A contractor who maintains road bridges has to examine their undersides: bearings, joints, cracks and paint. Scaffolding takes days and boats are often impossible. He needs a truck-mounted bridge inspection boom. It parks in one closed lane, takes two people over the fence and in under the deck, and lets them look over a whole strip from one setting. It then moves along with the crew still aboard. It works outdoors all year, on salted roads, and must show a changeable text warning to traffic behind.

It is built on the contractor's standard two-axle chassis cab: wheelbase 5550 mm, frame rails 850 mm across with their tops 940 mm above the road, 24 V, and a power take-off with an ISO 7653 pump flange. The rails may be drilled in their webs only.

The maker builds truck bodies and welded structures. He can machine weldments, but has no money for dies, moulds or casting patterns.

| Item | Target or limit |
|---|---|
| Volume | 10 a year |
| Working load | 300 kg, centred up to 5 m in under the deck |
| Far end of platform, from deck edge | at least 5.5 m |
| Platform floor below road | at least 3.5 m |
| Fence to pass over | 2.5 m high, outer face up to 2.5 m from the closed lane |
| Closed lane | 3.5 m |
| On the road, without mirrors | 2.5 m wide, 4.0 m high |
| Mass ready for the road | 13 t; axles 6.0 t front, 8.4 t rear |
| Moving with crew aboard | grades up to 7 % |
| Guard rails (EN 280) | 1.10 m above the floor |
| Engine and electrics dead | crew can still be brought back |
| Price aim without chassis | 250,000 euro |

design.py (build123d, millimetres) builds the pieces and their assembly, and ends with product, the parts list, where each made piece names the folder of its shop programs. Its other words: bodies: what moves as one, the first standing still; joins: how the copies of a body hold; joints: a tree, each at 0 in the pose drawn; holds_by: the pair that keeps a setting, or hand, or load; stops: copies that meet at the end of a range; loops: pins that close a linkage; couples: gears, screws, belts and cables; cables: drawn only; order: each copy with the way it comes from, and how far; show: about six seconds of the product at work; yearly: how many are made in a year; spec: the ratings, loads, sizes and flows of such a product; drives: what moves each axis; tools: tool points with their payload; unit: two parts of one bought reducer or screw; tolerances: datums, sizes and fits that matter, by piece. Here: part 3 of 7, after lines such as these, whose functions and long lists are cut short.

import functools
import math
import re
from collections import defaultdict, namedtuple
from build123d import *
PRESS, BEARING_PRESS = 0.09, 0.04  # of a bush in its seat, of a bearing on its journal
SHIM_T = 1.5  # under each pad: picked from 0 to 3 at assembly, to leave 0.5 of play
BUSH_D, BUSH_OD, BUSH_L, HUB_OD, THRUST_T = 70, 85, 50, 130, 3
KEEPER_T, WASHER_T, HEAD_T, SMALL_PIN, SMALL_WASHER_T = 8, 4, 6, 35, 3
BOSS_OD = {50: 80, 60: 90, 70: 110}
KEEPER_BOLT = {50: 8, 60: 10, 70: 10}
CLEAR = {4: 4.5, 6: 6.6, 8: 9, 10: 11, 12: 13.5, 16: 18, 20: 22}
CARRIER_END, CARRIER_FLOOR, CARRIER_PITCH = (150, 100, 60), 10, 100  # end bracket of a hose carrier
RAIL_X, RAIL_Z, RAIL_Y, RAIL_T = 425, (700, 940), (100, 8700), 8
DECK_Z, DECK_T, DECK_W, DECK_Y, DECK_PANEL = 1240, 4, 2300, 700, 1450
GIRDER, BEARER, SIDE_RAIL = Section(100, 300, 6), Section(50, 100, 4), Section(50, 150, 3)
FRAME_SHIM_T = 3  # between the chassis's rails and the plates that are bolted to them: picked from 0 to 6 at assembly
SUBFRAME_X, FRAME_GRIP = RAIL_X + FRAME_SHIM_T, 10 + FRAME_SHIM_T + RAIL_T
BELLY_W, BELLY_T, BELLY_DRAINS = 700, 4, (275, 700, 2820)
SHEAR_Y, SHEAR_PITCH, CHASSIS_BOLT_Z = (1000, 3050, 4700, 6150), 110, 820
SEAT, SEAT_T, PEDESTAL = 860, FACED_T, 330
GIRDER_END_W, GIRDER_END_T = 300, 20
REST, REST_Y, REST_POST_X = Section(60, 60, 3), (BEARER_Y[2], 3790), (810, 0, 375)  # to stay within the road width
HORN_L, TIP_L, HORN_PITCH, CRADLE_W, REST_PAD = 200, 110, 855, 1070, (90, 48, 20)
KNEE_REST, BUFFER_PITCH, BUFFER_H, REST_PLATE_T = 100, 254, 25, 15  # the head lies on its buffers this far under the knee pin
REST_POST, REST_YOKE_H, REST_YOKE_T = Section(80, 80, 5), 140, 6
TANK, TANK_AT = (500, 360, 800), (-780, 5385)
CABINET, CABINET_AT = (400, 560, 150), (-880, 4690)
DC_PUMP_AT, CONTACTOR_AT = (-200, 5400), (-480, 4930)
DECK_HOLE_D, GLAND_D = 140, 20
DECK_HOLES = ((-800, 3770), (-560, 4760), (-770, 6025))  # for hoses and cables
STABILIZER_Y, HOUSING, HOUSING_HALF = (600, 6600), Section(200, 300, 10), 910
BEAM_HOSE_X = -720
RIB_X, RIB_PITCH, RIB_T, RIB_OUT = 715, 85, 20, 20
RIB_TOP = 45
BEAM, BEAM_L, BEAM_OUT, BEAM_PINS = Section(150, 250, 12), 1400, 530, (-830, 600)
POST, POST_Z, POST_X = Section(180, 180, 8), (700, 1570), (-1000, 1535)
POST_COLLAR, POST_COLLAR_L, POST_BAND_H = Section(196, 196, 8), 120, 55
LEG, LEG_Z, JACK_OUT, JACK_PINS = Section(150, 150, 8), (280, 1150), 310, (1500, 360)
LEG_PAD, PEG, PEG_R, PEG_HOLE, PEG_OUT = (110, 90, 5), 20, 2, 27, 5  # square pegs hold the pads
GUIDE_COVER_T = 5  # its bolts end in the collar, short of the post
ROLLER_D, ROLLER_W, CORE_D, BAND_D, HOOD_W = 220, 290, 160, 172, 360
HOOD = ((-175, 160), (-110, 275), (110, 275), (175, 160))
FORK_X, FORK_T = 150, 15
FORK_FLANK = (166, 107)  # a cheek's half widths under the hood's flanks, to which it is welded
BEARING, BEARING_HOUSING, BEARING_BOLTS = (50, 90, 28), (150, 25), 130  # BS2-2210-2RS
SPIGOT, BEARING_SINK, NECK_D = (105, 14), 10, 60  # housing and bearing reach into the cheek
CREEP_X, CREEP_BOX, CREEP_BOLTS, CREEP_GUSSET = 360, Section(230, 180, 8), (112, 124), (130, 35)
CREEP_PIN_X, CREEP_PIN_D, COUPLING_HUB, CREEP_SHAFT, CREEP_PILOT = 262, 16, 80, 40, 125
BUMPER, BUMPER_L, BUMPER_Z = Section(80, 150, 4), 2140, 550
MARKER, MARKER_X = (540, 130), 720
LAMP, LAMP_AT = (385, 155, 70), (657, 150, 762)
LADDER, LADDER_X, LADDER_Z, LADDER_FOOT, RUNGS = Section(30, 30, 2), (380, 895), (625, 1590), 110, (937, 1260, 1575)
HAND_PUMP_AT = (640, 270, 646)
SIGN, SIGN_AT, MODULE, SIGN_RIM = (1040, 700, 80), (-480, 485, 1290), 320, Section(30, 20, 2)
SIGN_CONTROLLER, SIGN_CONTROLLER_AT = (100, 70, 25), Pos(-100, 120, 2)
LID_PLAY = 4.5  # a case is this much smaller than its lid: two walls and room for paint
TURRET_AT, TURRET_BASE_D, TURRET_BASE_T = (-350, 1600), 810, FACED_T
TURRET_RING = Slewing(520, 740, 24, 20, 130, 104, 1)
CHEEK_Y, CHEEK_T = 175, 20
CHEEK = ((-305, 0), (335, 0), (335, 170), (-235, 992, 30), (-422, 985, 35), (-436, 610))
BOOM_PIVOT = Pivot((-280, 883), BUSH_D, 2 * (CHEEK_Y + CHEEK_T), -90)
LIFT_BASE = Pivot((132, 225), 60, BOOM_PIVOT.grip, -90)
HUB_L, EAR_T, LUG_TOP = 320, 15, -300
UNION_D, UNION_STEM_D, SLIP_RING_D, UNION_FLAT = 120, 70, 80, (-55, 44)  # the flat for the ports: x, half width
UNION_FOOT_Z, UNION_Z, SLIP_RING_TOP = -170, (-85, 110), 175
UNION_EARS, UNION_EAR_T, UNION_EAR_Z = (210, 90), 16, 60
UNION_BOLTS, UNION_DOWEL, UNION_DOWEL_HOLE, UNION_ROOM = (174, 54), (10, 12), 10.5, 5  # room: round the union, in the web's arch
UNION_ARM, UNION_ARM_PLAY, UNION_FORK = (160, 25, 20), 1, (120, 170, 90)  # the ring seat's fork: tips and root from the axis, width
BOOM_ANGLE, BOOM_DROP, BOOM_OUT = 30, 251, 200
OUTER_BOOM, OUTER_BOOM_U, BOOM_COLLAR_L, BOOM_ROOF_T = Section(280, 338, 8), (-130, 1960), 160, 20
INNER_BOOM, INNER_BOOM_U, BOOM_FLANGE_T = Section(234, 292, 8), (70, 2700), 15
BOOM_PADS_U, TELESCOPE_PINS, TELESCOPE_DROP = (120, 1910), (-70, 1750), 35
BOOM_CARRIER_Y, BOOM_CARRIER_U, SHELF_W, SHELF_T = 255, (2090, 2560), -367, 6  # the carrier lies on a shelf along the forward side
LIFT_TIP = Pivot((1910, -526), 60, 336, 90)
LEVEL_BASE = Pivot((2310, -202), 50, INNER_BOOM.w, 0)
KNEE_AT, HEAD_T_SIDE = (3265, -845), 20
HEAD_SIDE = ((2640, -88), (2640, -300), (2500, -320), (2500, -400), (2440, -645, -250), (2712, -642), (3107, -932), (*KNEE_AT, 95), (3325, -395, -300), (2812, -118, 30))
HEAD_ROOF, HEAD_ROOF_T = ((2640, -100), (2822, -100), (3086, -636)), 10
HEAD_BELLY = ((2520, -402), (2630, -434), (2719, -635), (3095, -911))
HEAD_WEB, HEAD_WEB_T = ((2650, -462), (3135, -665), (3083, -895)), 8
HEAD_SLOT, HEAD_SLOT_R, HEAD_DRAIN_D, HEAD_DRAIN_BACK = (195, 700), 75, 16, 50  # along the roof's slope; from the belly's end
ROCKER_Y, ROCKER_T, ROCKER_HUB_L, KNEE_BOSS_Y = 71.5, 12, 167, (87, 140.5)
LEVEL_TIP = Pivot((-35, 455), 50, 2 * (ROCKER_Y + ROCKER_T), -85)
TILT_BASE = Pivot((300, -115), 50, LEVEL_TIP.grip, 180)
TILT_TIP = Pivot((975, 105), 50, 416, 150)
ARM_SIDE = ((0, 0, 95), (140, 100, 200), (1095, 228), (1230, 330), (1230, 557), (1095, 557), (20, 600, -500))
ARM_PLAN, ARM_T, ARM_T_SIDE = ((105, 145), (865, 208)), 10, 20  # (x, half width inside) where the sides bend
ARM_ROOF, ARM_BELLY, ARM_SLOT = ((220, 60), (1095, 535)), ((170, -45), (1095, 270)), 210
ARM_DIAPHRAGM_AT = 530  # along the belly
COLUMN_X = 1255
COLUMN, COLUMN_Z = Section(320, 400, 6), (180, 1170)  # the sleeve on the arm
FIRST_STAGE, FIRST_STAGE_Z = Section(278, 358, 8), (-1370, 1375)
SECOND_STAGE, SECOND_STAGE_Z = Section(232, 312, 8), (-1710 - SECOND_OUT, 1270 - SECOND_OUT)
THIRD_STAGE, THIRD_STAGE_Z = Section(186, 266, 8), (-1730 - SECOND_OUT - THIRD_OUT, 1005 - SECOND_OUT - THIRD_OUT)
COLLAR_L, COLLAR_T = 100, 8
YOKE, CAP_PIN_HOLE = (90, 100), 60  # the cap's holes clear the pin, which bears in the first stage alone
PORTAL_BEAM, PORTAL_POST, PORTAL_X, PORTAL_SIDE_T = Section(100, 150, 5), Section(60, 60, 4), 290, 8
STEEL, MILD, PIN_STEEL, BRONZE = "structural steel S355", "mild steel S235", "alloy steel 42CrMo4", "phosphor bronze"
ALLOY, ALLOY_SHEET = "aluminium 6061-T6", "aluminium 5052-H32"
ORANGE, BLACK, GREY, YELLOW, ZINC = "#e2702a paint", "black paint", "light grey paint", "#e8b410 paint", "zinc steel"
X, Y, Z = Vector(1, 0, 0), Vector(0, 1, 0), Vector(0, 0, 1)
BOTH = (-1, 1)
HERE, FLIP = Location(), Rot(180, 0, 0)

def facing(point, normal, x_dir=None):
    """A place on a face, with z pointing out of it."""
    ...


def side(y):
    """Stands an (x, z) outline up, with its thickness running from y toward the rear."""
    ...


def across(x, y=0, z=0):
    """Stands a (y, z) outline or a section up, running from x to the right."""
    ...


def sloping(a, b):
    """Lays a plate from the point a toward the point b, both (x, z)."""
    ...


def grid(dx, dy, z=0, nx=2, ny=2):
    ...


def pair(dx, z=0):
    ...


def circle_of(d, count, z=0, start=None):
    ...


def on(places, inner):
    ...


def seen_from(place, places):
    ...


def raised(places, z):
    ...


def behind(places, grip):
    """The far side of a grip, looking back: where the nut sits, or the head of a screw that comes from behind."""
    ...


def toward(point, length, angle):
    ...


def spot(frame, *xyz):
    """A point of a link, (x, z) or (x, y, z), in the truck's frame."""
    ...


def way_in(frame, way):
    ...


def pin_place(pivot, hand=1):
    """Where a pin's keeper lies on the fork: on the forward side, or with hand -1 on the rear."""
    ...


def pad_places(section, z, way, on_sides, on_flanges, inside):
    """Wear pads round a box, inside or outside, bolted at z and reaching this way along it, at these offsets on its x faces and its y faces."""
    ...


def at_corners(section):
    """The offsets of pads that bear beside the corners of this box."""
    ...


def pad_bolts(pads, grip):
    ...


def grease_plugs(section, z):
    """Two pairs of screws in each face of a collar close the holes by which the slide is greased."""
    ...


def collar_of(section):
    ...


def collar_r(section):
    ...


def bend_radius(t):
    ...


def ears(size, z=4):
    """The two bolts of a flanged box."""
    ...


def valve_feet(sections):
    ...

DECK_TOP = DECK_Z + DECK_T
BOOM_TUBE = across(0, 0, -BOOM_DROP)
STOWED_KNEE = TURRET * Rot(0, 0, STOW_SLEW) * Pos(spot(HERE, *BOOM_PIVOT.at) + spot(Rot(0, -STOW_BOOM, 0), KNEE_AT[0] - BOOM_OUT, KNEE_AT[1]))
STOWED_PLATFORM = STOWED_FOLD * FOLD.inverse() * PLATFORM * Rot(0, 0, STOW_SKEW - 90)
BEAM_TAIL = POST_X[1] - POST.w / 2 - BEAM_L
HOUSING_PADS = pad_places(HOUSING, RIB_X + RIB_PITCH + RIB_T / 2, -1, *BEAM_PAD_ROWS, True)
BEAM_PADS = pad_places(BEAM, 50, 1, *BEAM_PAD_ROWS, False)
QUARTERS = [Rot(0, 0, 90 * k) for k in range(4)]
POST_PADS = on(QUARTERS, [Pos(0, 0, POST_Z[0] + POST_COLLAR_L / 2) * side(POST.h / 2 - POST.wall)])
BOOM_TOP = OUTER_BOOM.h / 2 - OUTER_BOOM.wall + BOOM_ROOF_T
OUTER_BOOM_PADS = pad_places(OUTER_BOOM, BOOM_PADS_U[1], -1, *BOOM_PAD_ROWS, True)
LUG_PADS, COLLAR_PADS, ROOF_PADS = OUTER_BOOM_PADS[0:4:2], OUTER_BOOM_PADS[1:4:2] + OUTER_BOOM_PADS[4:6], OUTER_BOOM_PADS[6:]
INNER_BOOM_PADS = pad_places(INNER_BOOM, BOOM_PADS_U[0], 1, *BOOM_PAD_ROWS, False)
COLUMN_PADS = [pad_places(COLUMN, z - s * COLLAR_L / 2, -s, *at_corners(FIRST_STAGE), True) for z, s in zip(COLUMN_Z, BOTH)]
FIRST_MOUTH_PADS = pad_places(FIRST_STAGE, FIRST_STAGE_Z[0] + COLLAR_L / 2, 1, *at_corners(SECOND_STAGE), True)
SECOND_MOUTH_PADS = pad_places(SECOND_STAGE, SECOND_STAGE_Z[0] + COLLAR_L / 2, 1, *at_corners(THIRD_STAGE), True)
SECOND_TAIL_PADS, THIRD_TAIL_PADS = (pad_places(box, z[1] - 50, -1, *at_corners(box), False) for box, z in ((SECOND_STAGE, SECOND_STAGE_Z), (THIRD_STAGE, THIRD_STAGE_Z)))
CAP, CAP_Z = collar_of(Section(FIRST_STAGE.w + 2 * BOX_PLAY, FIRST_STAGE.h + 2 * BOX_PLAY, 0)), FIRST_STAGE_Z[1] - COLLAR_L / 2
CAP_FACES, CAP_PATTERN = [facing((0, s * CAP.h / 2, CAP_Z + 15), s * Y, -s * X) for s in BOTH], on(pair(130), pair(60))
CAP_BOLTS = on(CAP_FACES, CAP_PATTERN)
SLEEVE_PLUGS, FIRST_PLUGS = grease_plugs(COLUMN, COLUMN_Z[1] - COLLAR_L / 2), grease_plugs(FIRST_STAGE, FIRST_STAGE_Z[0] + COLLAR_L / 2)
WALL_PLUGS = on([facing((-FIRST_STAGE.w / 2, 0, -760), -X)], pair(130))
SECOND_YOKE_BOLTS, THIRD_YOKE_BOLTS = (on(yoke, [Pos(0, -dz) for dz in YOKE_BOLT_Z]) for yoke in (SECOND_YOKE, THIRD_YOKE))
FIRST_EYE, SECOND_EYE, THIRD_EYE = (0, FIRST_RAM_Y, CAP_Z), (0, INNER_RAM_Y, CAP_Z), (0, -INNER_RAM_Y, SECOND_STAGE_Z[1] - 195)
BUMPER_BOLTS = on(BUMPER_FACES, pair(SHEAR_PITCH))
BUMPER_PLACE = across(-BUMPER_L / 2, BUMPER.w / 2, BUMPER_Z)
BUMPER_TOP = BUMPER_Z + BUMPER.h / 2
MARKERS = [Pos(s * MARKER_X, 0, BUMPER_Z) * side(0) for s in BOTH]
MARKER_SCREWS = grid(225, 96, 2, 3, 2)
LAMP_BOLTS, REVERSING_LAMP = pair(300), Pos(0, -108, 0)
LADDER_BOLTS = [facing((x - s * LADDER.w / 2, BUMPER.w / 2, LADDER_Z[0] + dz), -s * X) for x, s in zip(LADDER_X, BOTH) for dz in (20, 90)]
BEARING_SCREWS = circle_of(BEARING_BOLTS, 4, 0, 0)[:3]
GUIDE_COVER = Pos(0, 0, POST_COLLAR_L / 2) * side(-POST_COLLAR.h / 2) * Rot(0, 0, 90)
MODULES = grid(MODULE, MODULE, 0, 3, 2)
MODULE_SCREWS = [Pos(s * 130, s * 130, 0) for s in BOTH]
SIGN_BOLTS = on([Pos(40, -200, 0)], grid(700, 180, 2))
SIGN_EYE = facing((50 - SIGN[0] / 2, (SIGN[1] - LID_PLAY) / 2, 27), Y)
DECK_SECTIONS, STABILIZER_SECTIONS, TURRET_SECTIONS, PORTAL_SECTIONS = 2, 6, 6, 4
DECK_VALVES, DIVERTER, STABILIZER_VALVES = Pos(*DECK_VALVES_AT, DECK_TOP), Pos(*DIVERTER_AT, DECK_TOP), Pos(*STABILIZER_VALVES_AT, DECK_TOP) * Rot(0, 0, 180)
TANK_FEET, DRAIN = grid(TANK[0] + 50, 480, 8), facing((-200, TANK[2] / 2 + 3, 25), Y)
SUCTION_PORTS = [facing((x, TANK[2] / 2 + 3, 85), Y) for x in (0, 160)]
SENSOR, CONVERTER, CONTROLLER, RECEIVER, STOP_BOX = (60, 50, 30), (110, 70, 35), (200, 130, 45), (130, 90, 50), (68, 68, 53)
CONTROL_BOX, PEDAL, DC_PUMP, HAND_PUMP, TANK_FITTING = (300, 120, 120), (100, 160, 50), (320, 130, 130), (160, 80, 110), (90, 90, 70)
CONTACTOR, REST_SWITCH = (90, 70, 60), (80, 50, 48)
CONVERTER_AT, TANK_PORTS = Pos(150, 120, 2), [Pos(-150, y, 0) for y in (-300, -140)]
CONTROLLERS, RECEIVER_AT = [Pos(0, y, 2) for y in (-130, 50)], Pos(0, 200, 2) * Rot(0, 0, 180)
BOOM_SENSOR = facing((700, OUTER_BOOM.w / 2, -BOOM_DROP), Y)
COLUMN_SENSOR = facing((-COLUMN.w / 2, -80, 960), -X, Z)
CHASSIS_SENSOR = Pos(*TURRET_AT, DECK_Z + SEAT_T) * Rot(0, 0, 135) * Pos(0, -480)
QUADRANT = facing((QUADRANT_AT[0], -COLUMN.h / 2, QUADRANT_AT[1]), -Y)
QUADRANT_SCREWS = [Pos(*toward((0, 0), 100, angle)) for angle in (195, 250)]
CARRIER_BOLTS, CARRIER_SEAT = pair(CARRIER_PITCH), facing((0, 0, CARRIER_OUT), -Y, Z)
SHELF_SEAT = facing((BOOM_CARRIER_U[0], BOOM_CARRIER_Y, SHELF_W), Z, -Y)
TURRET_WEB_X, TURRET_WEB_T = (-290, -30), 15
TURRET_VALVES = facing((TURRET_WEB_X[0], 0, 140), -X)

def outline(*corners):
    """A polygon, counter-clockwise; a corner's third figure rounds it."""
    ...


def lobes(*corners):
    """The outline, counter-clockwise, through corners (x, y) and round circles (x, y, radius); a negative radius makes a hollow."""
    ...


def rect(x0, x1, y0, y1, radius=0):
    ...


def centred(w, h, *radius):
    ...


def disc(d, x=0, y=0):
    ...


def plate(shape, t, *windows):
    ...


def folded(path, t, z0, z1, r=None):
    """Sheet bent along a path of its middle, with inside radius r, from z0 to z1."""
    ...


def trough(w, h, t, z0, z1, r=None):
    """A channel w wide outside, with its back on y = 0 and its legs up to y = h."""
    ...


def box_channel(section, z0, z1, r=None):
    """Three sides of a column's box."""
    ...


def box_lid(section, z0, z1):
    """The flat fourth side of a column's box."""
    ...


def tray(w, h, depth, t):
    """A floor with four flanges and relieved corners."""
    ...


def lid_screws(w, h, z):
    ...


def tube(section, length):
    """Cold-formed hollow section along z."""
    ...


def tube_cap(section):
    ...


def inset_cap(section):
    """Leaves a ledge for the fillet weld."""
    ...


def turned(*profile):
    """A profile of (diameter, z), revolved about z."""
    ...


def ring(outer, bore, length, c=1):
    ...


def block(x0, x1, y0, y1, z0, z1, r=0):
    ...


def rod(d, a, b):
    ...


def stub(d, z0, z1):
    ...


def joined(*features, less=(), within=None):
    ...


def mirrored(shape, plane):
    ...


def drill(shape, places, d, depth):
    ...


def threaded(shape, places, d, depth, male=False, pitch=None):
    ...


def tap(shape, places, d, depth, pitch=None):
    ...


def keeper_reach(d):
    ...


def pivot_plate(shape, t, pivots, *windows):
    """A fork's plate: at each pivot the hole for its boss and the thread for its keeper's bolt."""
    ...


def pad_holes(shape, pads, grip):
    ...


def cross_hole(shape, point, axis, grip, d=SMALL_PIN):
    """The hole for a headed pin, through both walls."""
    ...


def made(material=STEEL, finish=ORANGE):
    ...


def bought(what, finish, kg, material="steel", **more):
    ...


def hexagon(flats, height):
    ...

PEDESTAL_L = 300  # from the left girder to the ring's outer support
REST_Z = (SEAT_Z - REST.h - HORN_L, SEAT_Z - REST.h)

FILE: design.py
TRAVEL_RESTS = [Pos(round(at.X), round(at.Y), math.floor(at.Z) - BUFFER_H - REST_PLATE_T) for at in (spot(STOWED_KNEE, 0, -KNEE_REST), spot(STOWED_PLATFORM, PORTAL_X, 0))]
BOOM_REST_L, PORTAL_REST_L = (rest.position.Z - DECK_TOP for rest in TRAVEL_RESTS)


@made()
def make_girder():
    return tube(GIRDER, 4 * DECK_PANEL - 2 * GIRDER_END_T)


@made()
def make_girder_end_plate():
    """Bridges the housing's round corners, so that the girder is welded all round"""
    return plate(centred(GIRDER_END_W, GIRDER.h, 10), GIRDER_END_T)


@made()
def make_cross_girder():
    return tube(GIRDER, 2 * (SUBFRAME_X - GIRDER.w))


@made()
def make_pedestal_stub():
    return tube(GIRDER, PEDESTAL_L)


@made()
def make_pedestal_girder():
    return tube(GIRDER, SEAT)


@made(MILD)
def make_girder_cap():
    return inset_cap(GIRDER)


@made()
def make_ring_seat():
    """A fork stands into its bore for the rotary union's arm"""
    tips, root, w = UNION_FORK
    with BuildSketch() as bore:
        Circle((TURRET_RING.inner - 80) / 2)
        with Locations((tips, 0)):
            Rectangle(SEAT / 2, w, align=(Align.MIN, Align.CENTER), mode=Mode.SUBTRACT)
        Rectangle(root, UNION_ARM[1] + 2 * UNION_ARM_PLAY, align=(Align.MIN, Align.CENTER))
        fillet(bore.vertices(), 10)
    seat = plate(centred(SEAT, SEAT, 60), SEAT_T, bore.sketch)
    seat = tap(seat, seen_from(Pos(*TURRET_AT, DECK_Z), on([CHASSIS_SENSOR], ears(SENSOR, 0))), 6, SEAT_T)
    return tap(seat, circle_of(TURRET_RING.inner, TURRET_RING.bolts, SEAT_T), TURRET_RING.bolt, SEAT_T)


@made()
def make_bearer():
    return tube(BEARER, DECK_W / 2 - SIDE_RAIL.w - SUBFRAME_X)


@made()
def make_deck_edge():
    return tube(SIDE_RAIL, 4 * DECK_PANEL - 20)


@made()
def make_deck_corner():
    return plate(rect(-25, 25, RAIL_Z[1], DECK_Z, 5), 6)


@made()
def make_shear_plate():
    """Built about its bolts, on its outer face; the splayed lip leads the subframe down over the chassis's rails"""
    knee = (-80, -5)
    return drill(across(0) * folded([toward(knee, 65, 165), knee, (280, -5)], 10, -100, 100), pair(SHEAR_PITCH), CLEAR[16], 10)

@made(MILD, ZINC)
def make_frame_shim():
    return drill(plate(centred(200, 80, 5), FRAME_SHIM_T), pair(SHEAR_PITCH, FRAME_SHIM_T), CLEAR[16], FRAME_SHIM_T)


@made()
def make_housing_gusset():
    return plate(outline((0, 0), (0, -150), (90, -150), (220, 0)), 10)


DECK_BOLTS = on([DECK_VALVES, DIVERTER], valve_feet(DECK_SECTIONS)) + on([STABILIZER_VALVES], valve_feet(STABILIZER_SECTIONS)) + on([Pos(*TANK_AT, DECK_TOP)], TANK_FEET)
DC_PUMP_PLACE, CONTACTOR_PLACE = (Pos(*at, DECK_TOP) * Rot(0, 0, -90) for at in (DC_PUMP_AT, CONTACTOR_AT))
CABINET_FLOOR, CABINET_FEET = Pos(*CABINET_AT, DECK_TOP), grid(CABINET[0] - 80, CABINET[1] / 2, 2)
RESCUE_BOLTS = on([DC_PUMP_PLACE], ears(DC_PUMP)) + on([CONTACTOR_PLACE], ears(CONTACTOR))
SMALL_DECK_BOLTS = RESCUE_BOLTS + on([CABINET_FLOOR], CABINET_FEET)
BELLY_L = 2 * DECK_PANEL - GIRDER_END_T
BELLIES = [Pos(0, DECK_Y + GIRDER_END_T + k * BELLY_L, RAIL_Z[1] - BELLY_T) for k in range(2)]


@made()
def make_belly_plate():
    """With the girders and the deck it closes a torsion box, which brings the cab's weight to bear at the turret; hand holes lie under the emergency pump's nuts"""
    hand_holes = [disc(130, p.position.X, p.position.Y) for p in seen_from(BELLIES[1], RESCUE_BOLTS[:2])]
    return plate(rect(-BELLY_W / 2, BELLY_W / 2, 0, BELLY_L), BELLY_T, *hand_holes, *[disc(20, 0, y) for y in BELLY_DRAINS])


def deck_place(k):
    return Pos(0, DECK_Y + k * DECK_PANEL, DECK_Z)


def deck_panel(k, *windows):
    """Tread plate with the holes that fall on it."""
    panel = plate(rect(10 - DECK_W / 2, DECK_W / 2 - 10, 1, DECK_PANEL - 1), DECK_T, *windows)
    for places, d in ((DECK_BOLTS, CLEAR[10]), (SMALL_DECK_BOLTS, CLEAR[6]), ([Pos(x, y, DECK_TOP) for x, y in DECK_HOLES], DECK_HOLE_D)):
        panel = drill(panel, seen_from(deck_place(k), places), d, 20)
    return panel


def rib_notch(y):
    return rect(RIB_X - 8, HOUSING_HALF + 4, y - RIB_OUT - 4, y + RIB_OUT + 4, 4)


@made(MILD)
def make_turret_deck():
    return deck_panel(0, rib_notch(0), Pos(TURRET_AT[0], TURRET_AT[1] - DECK_Y) * centred(SEAT + 30, SEAT + 30, 60))


@made(MILD)
def make_plain_deck():
    return deck_panel(1)


@made(MILD)
def make_valve_deck():
    return deck_panel(2)


@made(MILD)
def make_tank_deck():
    return deck_panel(3, rib_notch(DECK_PANEL))


@made()
def make_rear_rest_post():
    return tube(REST, REST_Z[0] - REST.h - DECK_TOP)


@made()
def make_front_rest_post():
    return tube(REST, REST_Z[1] - REST.h - DECK_TOP)


@made()
def make_rear_rest_bar():
    return tube(REST, HORN_PITCH + REST.w)


@made()
def make_front_rest_bar():
    return tube(REST, CRADLE_W)


@made()
def make_rest_horn():
    return tube(REST, HORN_L)


@made()
def make_rest_tip():
    return tube(REST, TIP_L)


@made(MILD)
def make_rest_cap():
    return tube_cap(REST)


@made()
def make_rest_brace():
    rise = REST_Z[0] - REST.h - DECK_TOP
    return plate(outline((0, 0), (70, 0), (290, rise), (190, rise), (0, 25)), 10)


@made()
def make_boom_rest_post():
    return tube(REST_POST, BOOM_REST_L)


@made()
def make_portal_rest_post():
    return tube(REST_POST, PORTAL_REST_L)


@made()
def make_rest_plate():
    seat = tap(plate(centred(BUFFER_PITCH + 80, 100, 15), REST_PLATE_T), pair(BUFFER_PITCH, REST_PLATE_T), 10, REST_PLATE_T)
    return tap(seat, ears(REST_SWITCH, REST_PLATE_T), 6, REST_PLATE_T)


@made()
def make_rest_yoke():
    """One on each side of the post: they carry the plate out to its buffers"""
    root, tip = REST_POST.w / 2, BUFFER_PITCH / 2 + 25
    return plate(outline((-root, -REST_YOKE_H), (root, -REST_YOKE_H), (tip, -25), (tip, 0), (-tip, 0), (-tip, -25)), REST_YOKE_T)


@bought("rubber buffer 75 x 25 with stud M10", "black rubber", 0.25, "rubber NR")
def make_rest_buffer():
    return threaded(turned((0, -10), (10, -10), (10, 0), (75, 0), (70, BUFFER_H), (0, BUFFER_H)), [HERE], 10, 10, True)


@bought("rubber pad 90 x 48 x 20", "black rubber", 0.1, "rubber EPDM")
def make_rest_pad():
    return plate(centred(*REST_PAD[:2], 4), REST_PAD[2])


# ---------------------------------------------------------------- stabilizers

@made()
def make_housing_half():
    x, y = (HOUSING.w - HOUSING.wall) / 2, (HOUSING.h - HOUSING.wall) / 2
    half = folded([(x, 0), (x, y), (-x, y), (-x, 0)], HOUSING.wall, -HOUSING_HALF, HOUSING_HALF)
    half = drill(half, [facing((0, HOUSING.h / 2, BEAM_HOSE_X), Y)], 40, HOUSING.wall)
    return cross_hole(pad_holes(half, HOUSING_PADS, HOUSING.wall), (0, 0, BEAM_PINS[0]), Y, HOUSING.h)


@made()
def make_housing_rib():
    """A closed collar, slid on over the mouth and welded all round; it is deepest on top, where the beam's pads bear."""
    w, h, r = HOUSING.w / 2, HOUSING.h / 2, bend_radius(HOUSING.wall) + HOUSING.wall
    x, low, top = w + RIB_OUT, -h - RIB_OUT, h + RIB_TOP
    return plate(outline((-x, low, 45), (x, low, 45), (x, top, 60), (-x, top, 60)), RIB_T, rect(-w - 1, w + 1, -h - 2, h, r))


@made()
def make_housing_doubler():
    """Under the housing, where the tail pads of the run-out beam press"""
    half = HOUSING.w / 2 - HOUSING.wall - bend_radius(HOUSING.wall) + 10
    return plate(rect(-half, half, -100, 300, 20), 12)


@made()
def make_beam():
    return cross_hole(pad_holes(tube(BEAM, BEAM_L), BEAM_PADS, BEAM.wall), (0, 0, BEAM_PINS[1] - BEAM_TAIL), Y, BEAM.h)


POST_HOSE_Z, COLLAR_SEAM, PEG_IN = 1510, 30, POST_COLLAR.wall + POST.wall + PEG_OUT


@made()
def make_post():
    """Tube with its inside seam scarfed."""
    foot = Pos(0, 0, POST_Z[0])
    post = cross_hole(tube(POST, POST_Z[1] - POST_Z[0]), (0, 0, JACK_PINS[0] - POST_Z[0]), X, POST.w)
    post = drill(post, seen_from(foot, behind(POST_PADS, POST.wall)), PEG_HOLE, POST.wall)
    return drill(post, seen_from(foot, [facing((0, POST.h / 2, POST_HOSE_Z), Y)]), 40, POST.wall)


@made()
def make_post_doubler():
    """Built about the beam's middle; it spreads the pull of the beam's top into the post."""
    edge, half = 2 * POST.wall - POST.w / 2, BEAM.h / 2 + 10
    return plate(outline((edge, -half), (edge + 20, -half), (edge + 20, half - 60), (edge + 65, half - 15), (edge + 65, half), (edge, half)), 6)


@made()
def make_post_cap():
    return plate(centred(POST.w, POST.h, 2 * POST.wall), 10)


@made(MILD)
def make_post_band():
    """Laps the seam between a right post and its cap."""
    return plate(centred(POST.w - 4 * POST.wall, POST_BAND_H, 2), 3)


@made()
def make_post_collar():
    x, y = (POST_COLLAR.w - POST_COLLAR.wall) / 2, (POST_COLLAR.h - POST_COLLAR.wall) / 2
    half = folded([(-x, -COLLAR_SEAM), (-x, -y), (x, -y), (x, COLLAR_SEAM)], POST_COLLAR.wall, 0, POST_COLLAR_L, 2 * POST.wall)
    covers = on(QUARTERS[:2], [GUIDE_COVER])
    return tap(drill(half, covers, PEG_HOLE + 1, POST_COLLAR.wall), on(covers, pair(60)), 6, POST_COLLAR.wall)


@made(MILD, ZINC)
def make_guide_cover():
    return drill(plate(lobes((34, 0, 12), (0, 2, 20), (-34, 0, 12), (0, -2, 20)), GUIDE_COVER_T, centred(PEG, PEG, PEG_R)), pair(60, GUIDE_COVER_T), CLEAR[6], GUIDE_COVER_T)


@made(MILD, ZINC)
def make_guide_peg():
    """Welded in the cover, it reaches through collar and post and holds a pad in the mouth."""
    return plate(centred(PEG, PEG, PEG_R), PEG_IN + GUIDE_COVER_T + 3)


@made(MILD)
def make_leg_peg():
    """Plug-welded through its hole, it holds a pad on the leg's top end"""
    return plate(centred(PEG, PEG, PEG_R), PEG_OUT, disc(10))


def leg_pad(t):
    return plate(centred(*LEG_PAD[:2], 5), t, centred(PEG + 0.3, PEG + 0.3, PEG_R))


@made("acetal (POM)", "black plastic")
def make_leg_pad():
    return leg_pad(LEG_PAD[2])


@made(MILD, ZINC)
def make_leg_shim():
    return leg_pad(SHIM_T)


@made()
def make_leg():
    return cross_hole(tube(LEG, LEG_Z[1] - LEG_Z[0]), (0, 0, JACK_PINS[1] - LEG_Z[0]), X, LEG.w)


@made()
def make_roller_hood():
    return folded(HOOD, 10, -HOOD_W / 2, HOOD_W / 2)


@made()
def make_roller_cheek():
    """Built about the roller's axis; the bearing goes up the slot, and its housing's spigot bears in the round end."""
    top, (lower, upper) = LEG_Z[0] - 10 - ROLLER_D / 2, FORK_FLANK
    cheek = plate(outline((-90, -65, 20), (90, -65, 20), (lower, 55), (upper, top, 30), (-upper, top, 30), (-lower, 55)), FORK_T,
                  disc(SPIGOT[0] + 0.3), rect(-BEARING[1] / 2 - 1, BEARING[1] / 2 + 1, -100, 0))
    return tap(cheek, raised(BEARING_SCREWS, FORK_T), 10, FORK_T)


def roller_core(reach):
    """Drum, necks and journals; reach: the end of the inboard journal."""
    neck, half, journal = FORK_X + FORK_T - BEARING_SINK, ROLLER_W / 2, BEARING[0] + BEARING_PRESS

    def end(s, tip):
        return [(CORE_D + PRESS, s * (half - 2)), (CORE_D + PRESS - 4, s * half), (NECK_D, s * half), (NECK_D, s * neck), (journal, s * neck), (journal, s * (tip - 1)), (journal - 2, s * tip), (0, s * tip)]
    return turned(*end(-1, reach)[::-1], *end(1, FORK_X + FORK_T + BEARING_HOUSING[1]))


@made("steel C45", "steel")
def make_roller_core():
    return roller_core(FORK_X + FORK_T + BEARING_HOUSING[1])


@made("steel C45", "steel")
def make_driven_core():
    return drill(roller_core(CREEP_X - 65), [facing((0, BEARING[0], -CREEP_PIN_X), Y)], CREEP_PIN_D, 2 * BEARING[0])


BAND_TYRE = f"press-on band tyre {ROLLER_D} x {ROLLER_W - 4} x {CORE_D}, polyurethane 95 Shore A cast on a steel band"


@bought(BAND_TYRE, "steel", 7)
def make_tyre_band():
    return joined(Pos(0, 0, 2 - ROLLER_W / 2) * ring(BAND_D, CORE_D, ROLLER_W - 4))


@bought(BAND_TYRE, "#5d5a44 plastic", 5, "TPU")
def make_roller_tyre():
    with BuildPart() as tyre:
        Cylinder(ROLLER_D / 2, ROLLER_W - 4)
        fillet(tyre.edges().filter_by(GeomType.CIRCLE), 12)
        Hole(BAND_D / 2)
    return tyre.part


ROLLER_BEARING = "sealed spherical roller bearing BS2-2210-2RS, 50 x 90 x 28"


def race(play):
    return (64 + play, 0), (64 + play, 5 - play / 2), (74 + play, 5 - play / 2), (74 + play, 23 + play / 2), (64 + play, 23 + play / 2), (64 + play, BEARING[2])


@bought(ROLLER_BEARING, "steel", 0.34)
def make_bearing_inner_ring():
    return turned((BEARING[0], 0), *race(0), (BEARING[0], BEARING[2]))


@bought(ROLLER_BEARING, "steel", 0.36)
def make_bearing_outer_ring():
    return turned((BEARING[1], 0), (BEARING[1], BEARING[2]), *race(0.1)[::-1])


@made()
def make_bearing_housing():
    (d, t), (spigot, reach), seat, floor = BEARING_HOUSING, SPIGOT, BEARING[1], BEARING[2] - BEARING_SINK + 0.5
    housing = turned((seat + 2, -reach), (spigot - 2, -reach), (spigot, 1 - reach), (spigot, 0), (d, 0), (d, t - 2), (d - 4, t), (seat - 8, t), (seat - 10, t - 1), (seat - 10, floor), (seat, floor), (seat, 1 - reach))
    return drill(housing, raised(BEARING_SCREWS, t), CLEAR[10], t)


@made()
def make_creep_web():
    """It rises to the cheek in a gusset."""
    (run, rise), far, near, half = CREEP_GUSSET, CREEP_BOX.wall - CREEP_X, -FORK_X - FORK_T, CREEP_BOX.h / 2
    return plate(outline((far, -half), (near, -half), (near, half + rise), (near - run, half), (far, half)), CREEP_BOX.wall)


@made()
def make_creep_flange():
    """It centres the motor by its pilot."""
    w, h, t = CREEP_BOX
    return drill(plate(centred(w, h), t, disc(CREEP_PILOT + 0.4)), grid(*CREEP_BOLTS, t), CLEAR[12], t)


# ---------------------------------------------------------------- tail, sign, tank and cabinet

@made(finish=BLACK)
def make_bumper():
    return tap(tube(BUMPER, BUMPER_L), seen_from(BUMPER_PLACE, on(MARKERS, raised(MARKER_SCREWS, -2))), 4, BUMPER.wall)


@made(MILD, BLACK)
def make_bumper_cap():
    return tube_cap(BUMPER)


@made(finish=BLACK)
def make_bumper_bracket():
    shape = outline((BUMPER.w, BUMPER_Z - 60), (200, BUMPER_Z - 60), (540, 720), (540, 920, 20), (BUMPER.w, 920, 20))
    return drill(plate(shape, 10), seen_from(across(SUBFRAME_X), BUMPER_BOLTS[4:]), CLEAR[16], 10)


@made(MILD, BLACK)
def make_lamp_panel():
    half = LAMP_AT[0] - SUBFRAME_X - 10
    return drill(plate(rect(-half, half, -140, 90, 5), 4), raised(on([HERE, REVERSING_LAMP], LAMP_BOLTS), 4), CLEAR[6], 4)


@made(finish=BLACK)
def make_pump_shelf():
    return tap(plate(rect(SUBFRAME_X + 10 - HAND_PUMP_AT[0], 130, LAMP_AT[1] + 4 - HAND_PUMP_AT[1], 60), 8), ears(HAND_PUMP, 8), 6, 8)


@made(ALLOY_SHEET, YELLOW)
def make_marker_plate():
    return drill(plate(centred(*MARKER, 4), 2), MARKER_SCREWS, 5, 2)


LADDER_LUGS = [across(LADDER_X[0] - LADDER.w / 2 - 10), across(LADDER_X[1] + LADDER.w / 2)]
STILES = [Pos(x, BUMPER.w / 2, LADDER_Z[0]) for x in LADDER_X]


@made(finish=BLACK)
def make_ladder_lug():
    """Edge on to the climber, and welded over the bumper's top and down its forward face."""
    low, top, back = BUMPER_TOP - 100, BUMPER_TOP + LADDER_FOOT, BUMPER.w + 25
    shape = outline((8, BUMPER_TOP), (BUMPER.w, BUMPER_TOP), (BUMPER.w, low), (back, low, 10), (back, BUMPER_TOP + 15), (60, top, 10), (20, top, 10))
    return tap(plate(shape, 10), seen_from(LADDER_LUGS[0], raised(LADDER_BOLTS[:2], -LADDER.w)), 10, 10)


@made(MILD, GREY)
def make_ladder_foot():
    return drill(plate(centred(LADDER.w, LADDER.h), LADDER_FOOT), seen_from(STILES[0], LADDER_BOLTS[:2]), CLEAR[10], LADDER.w)


@made(MILD, GREY)
def make_ladder_stile():
    return tube(LADDER, LADDER_Z[1] - LADDER_Z[0] - LADDER_FOOT)


@made(MILD, GREY)
def make_ladder_rung():
    return tube(LADDER, LADDER_X[1] - LADDER_X[0] - LADDER.w)


@made(MILD, GREY)
def make_ladder_cap():
    return tube_cap(LADDER)


HANDLE_D, HANDLE_L, HANDLE_OUT, HANDLE_R = 20, 300, 90, 40


@made(MILD)
def make_grab_handle():
    with BuildPart() as handle:
        with BuildLine():
            FilletPolyline((0, 0, 0), (0, -HANDLE_OUT, 0), (0, -HANDLE_OUT, HANDLE_L), (0, 0, HANDLE_L), radius=HANDLE_R)
        with BuildSketch(Plane.XZ):
            Circle(HANDLE_D / 2)
        sweep()
    return handle.part


@made()
def make_sign_bar():
    return tap(plate(centred(50, 220, 5), 15), grid(0, 180, 15, 1, 2), 10, 15)


SIGN_FRONT = Pos(0, 0, SIGN[2] + 2) * FLIP
SIGN_SCREWS = lid_screws(*SIGN[:2], SIGN[2] - 15)
SIGN_UNIT_BOLTS = on([CONVERTER_AT], ears(CONVERTER, 0)) + on([SIGN_CONTROLLER_AT], ears(SIGN_CONTROLLER, 0))
SIGN_INLET = (150, 10)


@made(MILD, BLACK)
def make_sign_case():
    """Its open corners drain and air it."""
    case = drill(tray(SIGN[0] - LID_PLAY, SIGN[1] - LID_PLAY, SIGN[2] - 3, 2), SIGN_SCREWS, 3.8, 6)
    case = drill(case, SIGN_BOLTS, CLEAR[10], 2)
    case = drill(case, [SIGN_EYE], CLEAR[16], 2)
    return drill(drill(case, SIGN_UNIT_BOLTS, CLEAR[6], 2), [Pos(*SIGN_INLET, 2)], GLAND_D + 0.5, 2)


@made(MILD, BLACK)
def make_sign_front():
    modules = seen_from(SIGN_FRONT, raised(MODULES, SIGN[2] + 2))
    front = drill(tray(*SIGN[:2], 30, 2), seen_from(SIGN_FRONT, SIGN_SCREWS), 5.5, 2)
    return drill(drill(front, modules, 60, 2), on(modules, MODULE_SCREWS), CLEAR[4], 2)


@made(MILD, BLACK)
def make_sign_rim():
    return tube(SIGN_RIM, SIGN[0])


@made(MILD, BLACK)
def make_sign_rim_cap():
    return tube_cap(SIGN_RIM)


@made(MILD, BLACK)
def make_sign_stile():
    return tube(SIGN_RIM, SIGN[1] - 2 * SIGN_RIM.w)


@bought("rubber grommet, bore 130, for a 140 hole in 4 mm plate", "black rubber", 0.03, "rubber EPDM")
def make_grommet():
    d = DECK_HOLE_D
    return turned((d - 10, -3), (d + 4, -3), (d + 4, 0), (d, 0), (d, DECK_T), (d + 4, DECK_T), (d + 4, DECK_T + 3), (d - 10, DECK_T + 3))


@bought("cable gland M20 x 1.5 with cord grip, IP68", "black plastic", 0.015, "PA6")
def make_cable_gland():
    return threaded(joined(hexagon(24, 5), stub(GLAND_D, -9, 0), stub(23, 5, 26), less=[stub(14, -9, 26)]), [HERE], GLAND_D, 9, True, 1.5)


@bought("gland nut M20 x 1.5", "black plastic", 0.003, "PA6")
def make_gland_nut():
    return tap(hexagon(26, 6), [Pos(0, 0, 6)], GLAND_D, 6, 1.5)


@made(MILD)
def make_tank_shell():
    return trough(*TANK[:2], 3, -TANK[2] / 2, TANK[2] / 2)


@made(MILD)
def make_tank_end():
    return plate(rect(-TANK[0] / 2, TANK[0] / 2, 0, TANK[1]), 3)


@made(MILD)
def make_tank_drain_end():
    return plate(rect(-TANK[0] / 2, TANK[0] / 2, 0, TANK[1]), 3, disc(20, DRAIN.position.X, DRAIN.position.Z), *[disc(76, p.position.X, p.position.Z) for p in SUCTION_PORTS])


@made(MILD)
def make_suction_flange():
    return tap(plate(disc(140), 10, disc(72)), ears(TANK_FITTING, 10), 6, 10)


@made(MILD)
def make_drain_boss():
    return tap(plate(disc(40), 20), [Pos(0, 0, 20)], 16, 20)


@made(MILD)
def make_tank_top():
    top = drill(plate(centred(TANK[0] + 12, TANK[2] + 18, 5), 8), raised(TANK_PORTS, 8), 72, 8)
    return tap(top, on(TANK_PORTS, ears(TANK_FITTING, 8)), 6, 8)


@made(MILD)
def make_tank_foot():
    return drill(plate(centred(TANK[0] + 90, 60, 8), 8), pair(TANK[0] + 50, 8), CLEAR[10], 8)


CABINET_LID = Pos(0, 0, CABINET[2] + 2) * FLIP
CABINET_SCREWS = lid_screws(*CABINET[:2], CABINET[2] - 15)
CABINET_INLETS = [facing(((CABINET[0] - LID_PLAY) / 2 - 2, y, 60), X) for y in (-120, -85, -50, 150)]
CABINET_STOP, CABINET_BUTTON = (Pos(-110, y, CABINET[2] + 2) for y in (0, -160))


@made(MILD, GREY)
def make_cabinet():
    case = drill(tray(CABINET[0] - LID_PLAY, CABINET[1] - LID_PLAY, CABINET[2] - 3, 2), CABINET_SCREWS, 3.8, 6)
    return drill(drill(case, CABINET_FEET, CLEAR[6], 2), raised(CABINET_INLETS, 2), GLAND_D + 0.5, 2)


@made(MILD, GREY)
def make_cabinet_lid():
    lid = drill(tray(*CABINET[:2], 30, 2), seen_from(CABINET_LID, CABINET_SCREWS), 5.5, 2)
    buttons = seen_from(CABINET_LID, [CABINET_STOP, CABINET_BUTTON])
    return drill(drill(lid, on(buttons, ears(STOP_BOX, 0)), CLEAR[6], 2), buttons, 20, 2)


CABINET_UNIT_BOLTS = on(CONTROLLERS, ears(CONTROLLER)) + on([RECEIVER_AT], ears(RECEIVER))


@made(ALLOY_SHEET, "aluminium")
def make_mounting_plate():
    base = drill(plate(centred(CABINET[0] - 40, CABINET[1] - 40, 10), 10), raised(CABINET_FEET, 8), CLEAR[6], 10)
    return tap(base, raised(CABINET_UNIT_BOLTS, 4), 6, 10)


# ---------------------------------------------------------------- turret and booms

@made()
def make_turret_base():
    """A key reaches each of the ring's inner screws through one of the two small windows, as the turret is slewed."""
    base = plate(disc(TURRET_BASE_D), TURRET_BASE_T, disc(320), *[disc(40, 0, s * TURRET_RING.inner / 2) for s in BOTH])
    return drill(base, circle_of(TURRET_RING.outer, TURRET_RING.bolts, TURRET_BASE_T), CLEAR[TURRET_RING.bolt], TURRET_BASE_T)


@made()
def make_turret_cheek():
    return pivot_plate(outline(*CHEEK), CHEEK_T, [BOOM_PIVOT, LIFT_BASE], disc(70, -170, 550), disc(70, -170, 310), disc(25, -385, 950))


@made()
def make_turret_back():
    return tap(plate(rect(-CHEEK_Y, CHEEK_Y, 0, 340), 15, disc(100, 0, TURRET_VALVES.position.Z)), on([Pos(0, TURRET_VALVES.position.Z, 7)], valve_feet(TURRET_SECTIONS)), 10, 15)


@made()
def make_turret_web():
    """The rotary union stands in its arch"""
    arch, seat = centred(UNION_D + 2 * UNION_ROOM, 2 * (SLIP_RING_TOP + UNION_ROOM), 30), [Pos(0, UNION_EAR_Z, TURRET_WEB_T)]
    web = plate(rect(-CHEEK_Y, CHEEK_Y, 0, 410), TURRET_WEB_T, disc(120, 0, 300), arch)
    web = drill(web, on(seat, grid(*UNION_BOLTS)), CLEAR[12], TURRET_WEB_T)
    return drill(web, on(seat, pair(UNION_BOLTS[0])), UNION_DOWEL_HOLE, TURRET_WEB_T)


def outer_boom_half():
    """A web and half the floor."""
    w, h, t = OUTER_BOOM
    half = pad_holes(folded([(0, (t - h) / 2), ((w - t) / 2, (t - h) / 2), ((w - t) / 2, h / 2 - t)], t, *OUTER_BOOM_U), OUTER_BOOM_PADS, t)
    return cross_hole(half, (0, -TELESCOPE_DROP, TELESCOPE_PINS[0]), X, OUTER_BOOM.w)


@made()
def make_outer_boom_front():
    return tap(outer_boom_half(), seen_from(BOOM_TUBE, on([BOOM_SENSOR], ears(SENSOR, 0))), 6, OUTER_BOOM.wall)


@made()
def make_outer_boom_rear():
    return mirrored(outer_boom_half(), Plane.YZ)


@made()
def make_boom_collar():
    w, h, t = collar_of(OUTER_BOOM)
    path = [(0, (t - h) / 2), ((w - t) / 2, (t - h) / 2), ((w - t) / 2, BOOM_TOP)]
    half = folded(path, t, OUTER_BOOM_U[1] - BOOM_COLLAR_L, OUTER_BOOM_U[1], bend_radius(OUTER_BOOM.wall) + OUTER_BOOM.wall)
    return pad_holes(half, LUG_PADS + COLLAR_PADS, OUTER_BOOM.wall + COLLAR_T)


@made()
def make_boom_collar_rear():
    return mirrored(make_boom_collar(), Plane.YZ)


@made()
def make_outer_boom_roof():
    """Thick, since the inner boom's tail pads press on it all along their travel."""
    return pad_holes(side(BOOM_TOP) * plate(rect(-OUTER_BOOM.w / 2, OUTER_BOOM.w / 2, *OUTER_BOOM_U), BOOM_ROOF_T), ROOF_PADS, BOOM_ROOF_T)


@made()
def make_collar_rib():
    return plate(outline((0, BOOM_DROP + LUG_TOP), (20, BOOM_DROP + LUG_TOP), (20, BOOM_TOP - 20), (0, BOOM_TOP)), 10)


@made()
def make_boom_ear():
    return plate(lobes((0, 0, 95), (-120, -100), (-120, -340), (230, -265, 120), (210, -100)), EAR_T, disc(HUB_OD), disc(100, 200, -250),
                 disc(SMALL_PIN, TELESCOPE_PINS[0], -BOOM_DROP - TELESCOPE_DROP))


@made()
def make_lift_lug():
    bolts = [disc(CLEAR[8], p.position.X, p.position.Z) for p in on([BOOM_TUBE], pad_bolts(LUG_PADS[:1], 0))]
    return pivot_plate(lobes((1800, LUG_TOP), (1800, -430), (*LIFT_TIP.at, 72), (2050, -455), (2050, -400), (1975, LUG_TOP)), CHEEK_T, [LIFT_TIP], *bolts)


@made()
def make_boom_lip():
    return plate(rect(0, 85, CHEEK_T - LIFT_TIP.grip / 2, LIFT_TIP.grip / 2 - CHEEK_T), 15)


@made(MILD, GREY)
def make_hose_tray():
    return trough(190, 62, 3, 230, 850)


@made()
def make_hose_hoop():
    return trough(220, 150, 6, 0, 90)


@made()
def make_carrier_shelf():
    web, lug, edge, end = OUTER_BOOM.w / 2, LIFT_TIP.grip / 2, BOOM_CARRIER_Y + CARRIER_END[0] / 2, BOOM_CARRIER_U[0] + CARRIER_END[1] / 2
    collar = OUTER_BOOM_U[1] - BOOM_COLLAR_L - 10
    shelf = plate(outline((1400, web), (collar, web), (collar, lug), (end, lug), (end, edge, 10), (1400, edge, 30)), SHELF_T)
    return drill(shelf, on([Pos(0, 0, SHELF_T - SHELF_W) * SHELF_SEAT], CARRIER_BOLTS), CLEAR[6], SHELF_T)


LEVEL_BOSS_PLACE = seen_from(BOOM_TUBE, pin_place(LEVEL_BASE))

def inner_boom_web():
    """Its tail is notched for the base eye of the telescope's cylinder."""
    half, t = INNER_BOOM.h / 2 - BOOM_FLANGE_T, INNER_BOOM.wall
    notch = lobes((-TELESCOPE_DROP, 0, 33), (-TELESCOPE_DROP, TELESCOPE_PINS[0] + BOOM_OUT, 33))
    web = pad_holes(across(INNER_BOOM.w / 2 - t) * plate(rect(-half, half, *INNER_BOOM_U), t, notch), INNER_BOOM_PADS, t)
    return drill(cross_hole(web, (0, -TELESCOPE_DROP, TELESCOPE_PINS[1]), X, INNER_BOOM.w), LEVEL_BOSS_PLACE, BOSS_OD[LEVEL_BASE.d], t)


def inner_boom_flange(top, window):
    return pad_holes(side(top) * plate(rect(-INNER_BOOM.w / 2, INNER_BOOM.w / 2, *INNER_BOOM_U), BOOM_FLANGE_T, window), INNER_BOOM_PADS[4:], BOOM_FLANGE_T)


@made()
def make_inner_boom_front():
    return tap(inner_boom_web(), on(LEVEL_BOSS_PLACE, [Pos(keeper_reach(LEVEL_BASE.d), 0)]), KEEPER_BOLT[LEVEL_BASE.d], INNER_BOOM.wall)


@made()
def make_inner_boom_rear():
    return mirrored(inner_boom_web(), Plane.YZ)


@made()
def make_inner_boom_roof():
    return inner_boom_flange(INNER_BOOM.h / 2, disc(70, 0, 2420))  # for the levelling cylinder's hoses


@made()
def make_inner_boom_floor():
    return inner_boom_flange(BOOM_FLANGE_T - INNER_BOOM.h / 2, rect(-72, 72, 2540, INNER_BOOM_U[1] + 50, 30))  # the levelling cylinder swings in the notch


HEAD_HOSE_HOLE = (3050, -722)


@made()
def make_head_side():
    return plate(lobes(*HEAD_SIDE), HEAD_T_SIDE, disc(HUB_OD, *KNEE_AT), disc(110, *HEAD_HOSE_HOLE))


@made()
def make_head_roof():
    """The levelling cylinder swings in its slot; its two strips end on the head's web."""
    (u, w), end = HEAD_ROOF[1:]
    slope = Pos(u, w) * Rot(0, 0, math.degrees(math.atan2(end[1] - w, end[0] - u)))
    slot = slope * side(10) * plate(lobes(*[(along, 0, HEAD_SLOT_R) for along in HEAD_SLOT]), 20)
    return joined(folded(HEAD_ROOF, HEAD_ROOF_T, -INNER_BOOM.w / 2, INNER_BOOM.w / 2), less=[slot])


@made()
def make_head_belly():
    """Rain that comes in by the hose holes drains at its low end."""
    start, end = (Vector(p) for p in HEAD_BELLY[-2:])
    along = (end - start).normalized()
    middle, normal = end - HEAD_DRAIN_BACK * along, 10 * Z.cross(along)
    return joined(folded(HEAD_BELLY, 8, -INNER_BOOM.w / 2, INNER_BOOM.w / 2), less=[rod(HEAD_DRAIN_D, middle - normal, middle + normal)])


@made()
def make_head_web():
    """Under the levelling cylinder it closes the head to a box, against the twist of a walkway that points along the road"""
    return folded(HEAD_WEB, HEAD_WEB_T, -INNER_BOOM.w / 2, INNER_BOOM.w / 2)


@made()
def make_head_doubler():
    shape = outline((2655, -125), (2655, -440), (2735, -625), (2950, -780), (3040, -600), (2805, -125, 20))
    return plate(shape, 6, disc(70, 2705, -240), disc(70, 2795, -255))


# ---------------------------------------------------------------- rocker, arm and column

@made()
def make_rocker_plate():
    shape = lobes((0, 0, 95), (*TILT_BASE.at, 62), (150, 100), (*LEVEL_TIP.at, 62))
    return pivot_plate(shape, ROCKER_T, [LEVEL_TIP, TILT_BASE], disc(HUB_OD), disc(35, -24, 341), disc(80, 8, 160))


@made()
def make_arm_front():
    """Cut square in the flat, and set out to the column's width by two bends."""
    path = [(x, y + ARM_T_SIDE / 2) for x, y in ((-200, ARM_PLAN[0][1]), *ARM_PLAN, (1400, ARM_PLAN[1][1]))]
    blank, along, legs = side(ARM_T_SIDE) * plate(lobes(*ARM_SIDE), 2 * ARM_T_SIDE, disc(HUB_OD)), path[0][0], []
    for a, b in zip(path, path[1:]):
        place = Pos(*a) * Rot(0, 0, math.degrees(math.atan2(b[1] - a[1], b[0] - a[0]))) * Pos(-along, 0)
        legs.append(joined(place * blank, within=block(a[0], b[0], 0, 300, -200, 700)))
        along += math.dist(a, b)
    return joined(folded(path, ARM_T_SIDE, -200, 700), within=joined(*legs))


@made()
def make_arm_rear():
    return mirrored(make_arm_front(), Plane.XZ)


def arm_half_width(x):
    """Inside the arm's sides, where they spread."""
    (x0, y0), (x1, y1) = ARM_PLAN
    return y0 + (x - x0) * (y1 - y0) / (x1 - x0)


def arm_flange(line, slot):
    """Lies between the arm's sides and the saddle plates; the rocker swings in its slot."""
    x1, length = ARM_PLAN[1][0], math.dist(*line)
    bend = (x1 - 10 - line[0][0]) * length / (line[1][0] - line[0][0])
    start, widest = (arm_half_width(x) - 0.4 for x in (line[0][0], x1 - 10))
    half = [(0, start), (bend, widest), (bend + 20, COLUMN.h / 2), (length, COLUMN.h / 2)]
    return plate(outline(*[(x, -y) for x, y in half], *half[::-1]), ARM_T, rect(-100, slot, -ARM_SLOT / 2, ARM_SLOT / 2, 90))


@made()
def make_arm_roof():
    return arm_flange(ARM_ROOF, 440)


@made()
def make_arm_belly():
    return arm_flange(ARM_BELLY, 420)


ARM_DIAPHRAGM = sloping(*ARM_BELLY) * across(ARM_DIAPHRAGM_AT, 0, ARM_T)


@made()
def make_arm_diaphragm():
    """Stands square on the belly and closes the arm's box behind the slots, so that it keeps its shape under twist"""
    foot = ARM_DIAPHRAGM.position
    top = Plane(sloping(*ARM_ROOF)).intersect(Axis(foot, way_in(ARM_DIAPHRAGM, Y)))
    lower, upper, height = arm_half_width(foot.X), arm_half_width(top.X), (top - foot).length
    return plate(outline((-lower, 0), (lower, 0), (upper, height), (-upper, height)), ARM_T)


@made()
def make_saddle_plate():
    back, bolts = COLUMN_X + COLUMN.w / 2, [disc(CLEAR[8], COLUMN_X + p.position.X, p.position.Z) for p in pad_bolts(COLUMN_PADS[0][-2:], 0)]
    return pivot_plate(lobes((880, 420), (880, 130), (*TILT_TIP.at, 62), (1070, 180), (back, 180), (back, 557), (1095, 557)), COLLAR_T, [TILT_TIP], *bolts)


@made()
def make_tilt_lug():
    (x0, z0), (x1, z1) = ARM_BELLY
    start, end = ((x, z0 + (x - x0) * (z1 - z0) / (x1 - x0)) for x in (820, 1010))
    return plate(lobes(start, (*TILT_TIP.at, 62), end), 15, disc(BOSS_OD[TILT_TIP.d], *TILT_TIP.at))


def column_holes(shape):
    return drill(pad_holes(shape, COLUMN_PADS[0] + COLUMN_PADS[1], COLUMN.wall), SLEEVE_PLUGS, CLEAR[8], COLUMN.wall)


def first_stage_holes(shape):
    shape = drill(shape, FIRST_PLUGS, CLEAR[8], FIRST_STAGE.wall)
    return cross_hole(pad_holes(shape, FIRST_MOUTH_PADS, FIRST_STAGE.wall), SECOND_EYE, X, FIRST_STAGE.w)


def second_stage_holes(shape):
    shape = cross_hole(pad_holes(shape, SECOND_MOUTH_PADS + SECOND_TAIL_PADS, SECOND_STAGE.wall), THIRD_EYE, X, SECOND_STAGE.w)
    return drill(shape, SECOND_YOKE_BOLTS, CLEAR[16], SECOND_STAGE.wall)


def third_stage_holes(shape):
    return drill(pad_holes(shape, THIRD_TAIL_PADS, THIRD_STAGE.wall), THIRD_YOKE_BOLTS, CLEAR[16], THIRD_STAGE.wall)


IN_STRAP, IN_COLLAR = slice(4), slice(4, None)  # of the grease plugs


def collar_holes(shape, section, inner, plugs=None):
    shape = pad_holes(shape, pad_places(section, COLLAR_L / 2, 1, *at_corners(inner), True), section.wall + COLLAR_T)
    return tap(shape, grease_plugs(collar_of(section), COLLAR_L / 2)[plugs], 6, COLLAR_T) if plugs else shape


@made()
def make_sleeve_channel():
    return tap(column_holes(box_channel(COLUMN, *COLUMN_Z)), on([QUADRANT], QUADRANT_SCREWS), 4, COLUMN.wall)


@made()
def make_sleeve_plate():
    return tap(column_holes(box_lid(COLUMN, *COLUMN_Z)), on([COLUMN_SENSOR], ears(SENSOR, 0)), 6, COLUMN.wall)


@made()
def make_sleeve_collar():
    return collar_holes(box_channel(collar_of(COLUMN), 0, COLLAR_L, collar_r(COLUMN)), COLUMN, FIRST_STAGE, IN_COLLAR)


@made()
def make_sleeve_strap():
    return collar_holes(box_lid(collar_of(COLUMN), 0, COLLAR_L), COLUMN, FIRST_STAGE, IN_STRAP)


@made()
def make_saddle_strap():
    return collar_holes(box_lid(collar_of(COLUMN), 0, COLLAR_L), COLUMN, FIRST_STAGE)


@made()
def make_first_stage_channel():
    return drill(first_stage_holes(box_channel(FIRST_STAGE, *FIRST_STAGE_Z)), raised(CAP_BOLTS, (FIRST_STAGE.h - CAP.h) / 2), CLEAR[12], FIRST_STAGE.wall)


@made()
def make_first_stage_plate():
    return tap(first_stage_holes(box_lid(FIRST_STAGE, *FIRST_STAGE_Z)), WALL_PLUGS, 4, FIRST_STAGE.wall)


@made()
def make_first_stage_collar():
    return collar_holes(box_channel(collar_of(FIRST_STAGE), 0, COLLAR_L, collar_r(FIRST_STAGE)), FIRST_STAGE, SECOND_STAGE, IN_COLLAR)


@made()
def make_first_stage_strap():
    return collar_holes(box_lid(collar_of(FIRST_STAGE), 0, COLLAR_L), FIRST_STAGE, SECOND_STAGE, IN_STRAP)


@made()
def make_second_stage_channel():
    return second_stage_holes(box_channel(SECOND_STAGE, *SECOND_STAGE_Z))


@made()
def make_second_stage_plate():
    return second_stage_holes(box_lid(SECOND_STAGE, *SECOND_STAGE_Z))


@made()
def make_second_stage_collar():
    return collar_holes(box_channel(collar_of(SECOND_STAGE), 0, COLLAR_L, collar_r(SECOND_STAGE)), SECOND_STAGE, THIRD_STAGE)


@made()
def make_second_stage_strap():
    return collar_holes(box_lid(collar_of(SECOND_STAGE), 0, COLLAR_L), SECOND_STAGE, THIRD_STAGE)


@made()
def make_third_stage_channel():
    return third_stage_holes(box_channel(THIRD_STAGE, *THIRD_STAGE_Z))


@made()
def make_third_stage_plate():
    return third_stage_holes(box_lid(THIRD_STAGE, *THIRD_STAGE_Z))


CAP_ENDS = (FIRST_STAGE_Z[1] - COLLAR_L, FIRST_STAGE_Z[1])


@made()
def make_cap_collar():
    return drill(cross_hole(box_channel(CAP, *CAP_ENDS, collar_r(FIRST_STAGE)), SECOND_EYE, X, CAP.w, CAP_PIN_HOLE), CAP_BOLTS, CLEAR[12], COLLAR_T)


@made()
def make_cap_nut_bar():
    """Welded inside the first stage, it takes the threads of the cap's bolts"""
    return tap(plate(centred(225, 40, 5), 15), raised(CAP_PATTERN, 15), 12, 15)
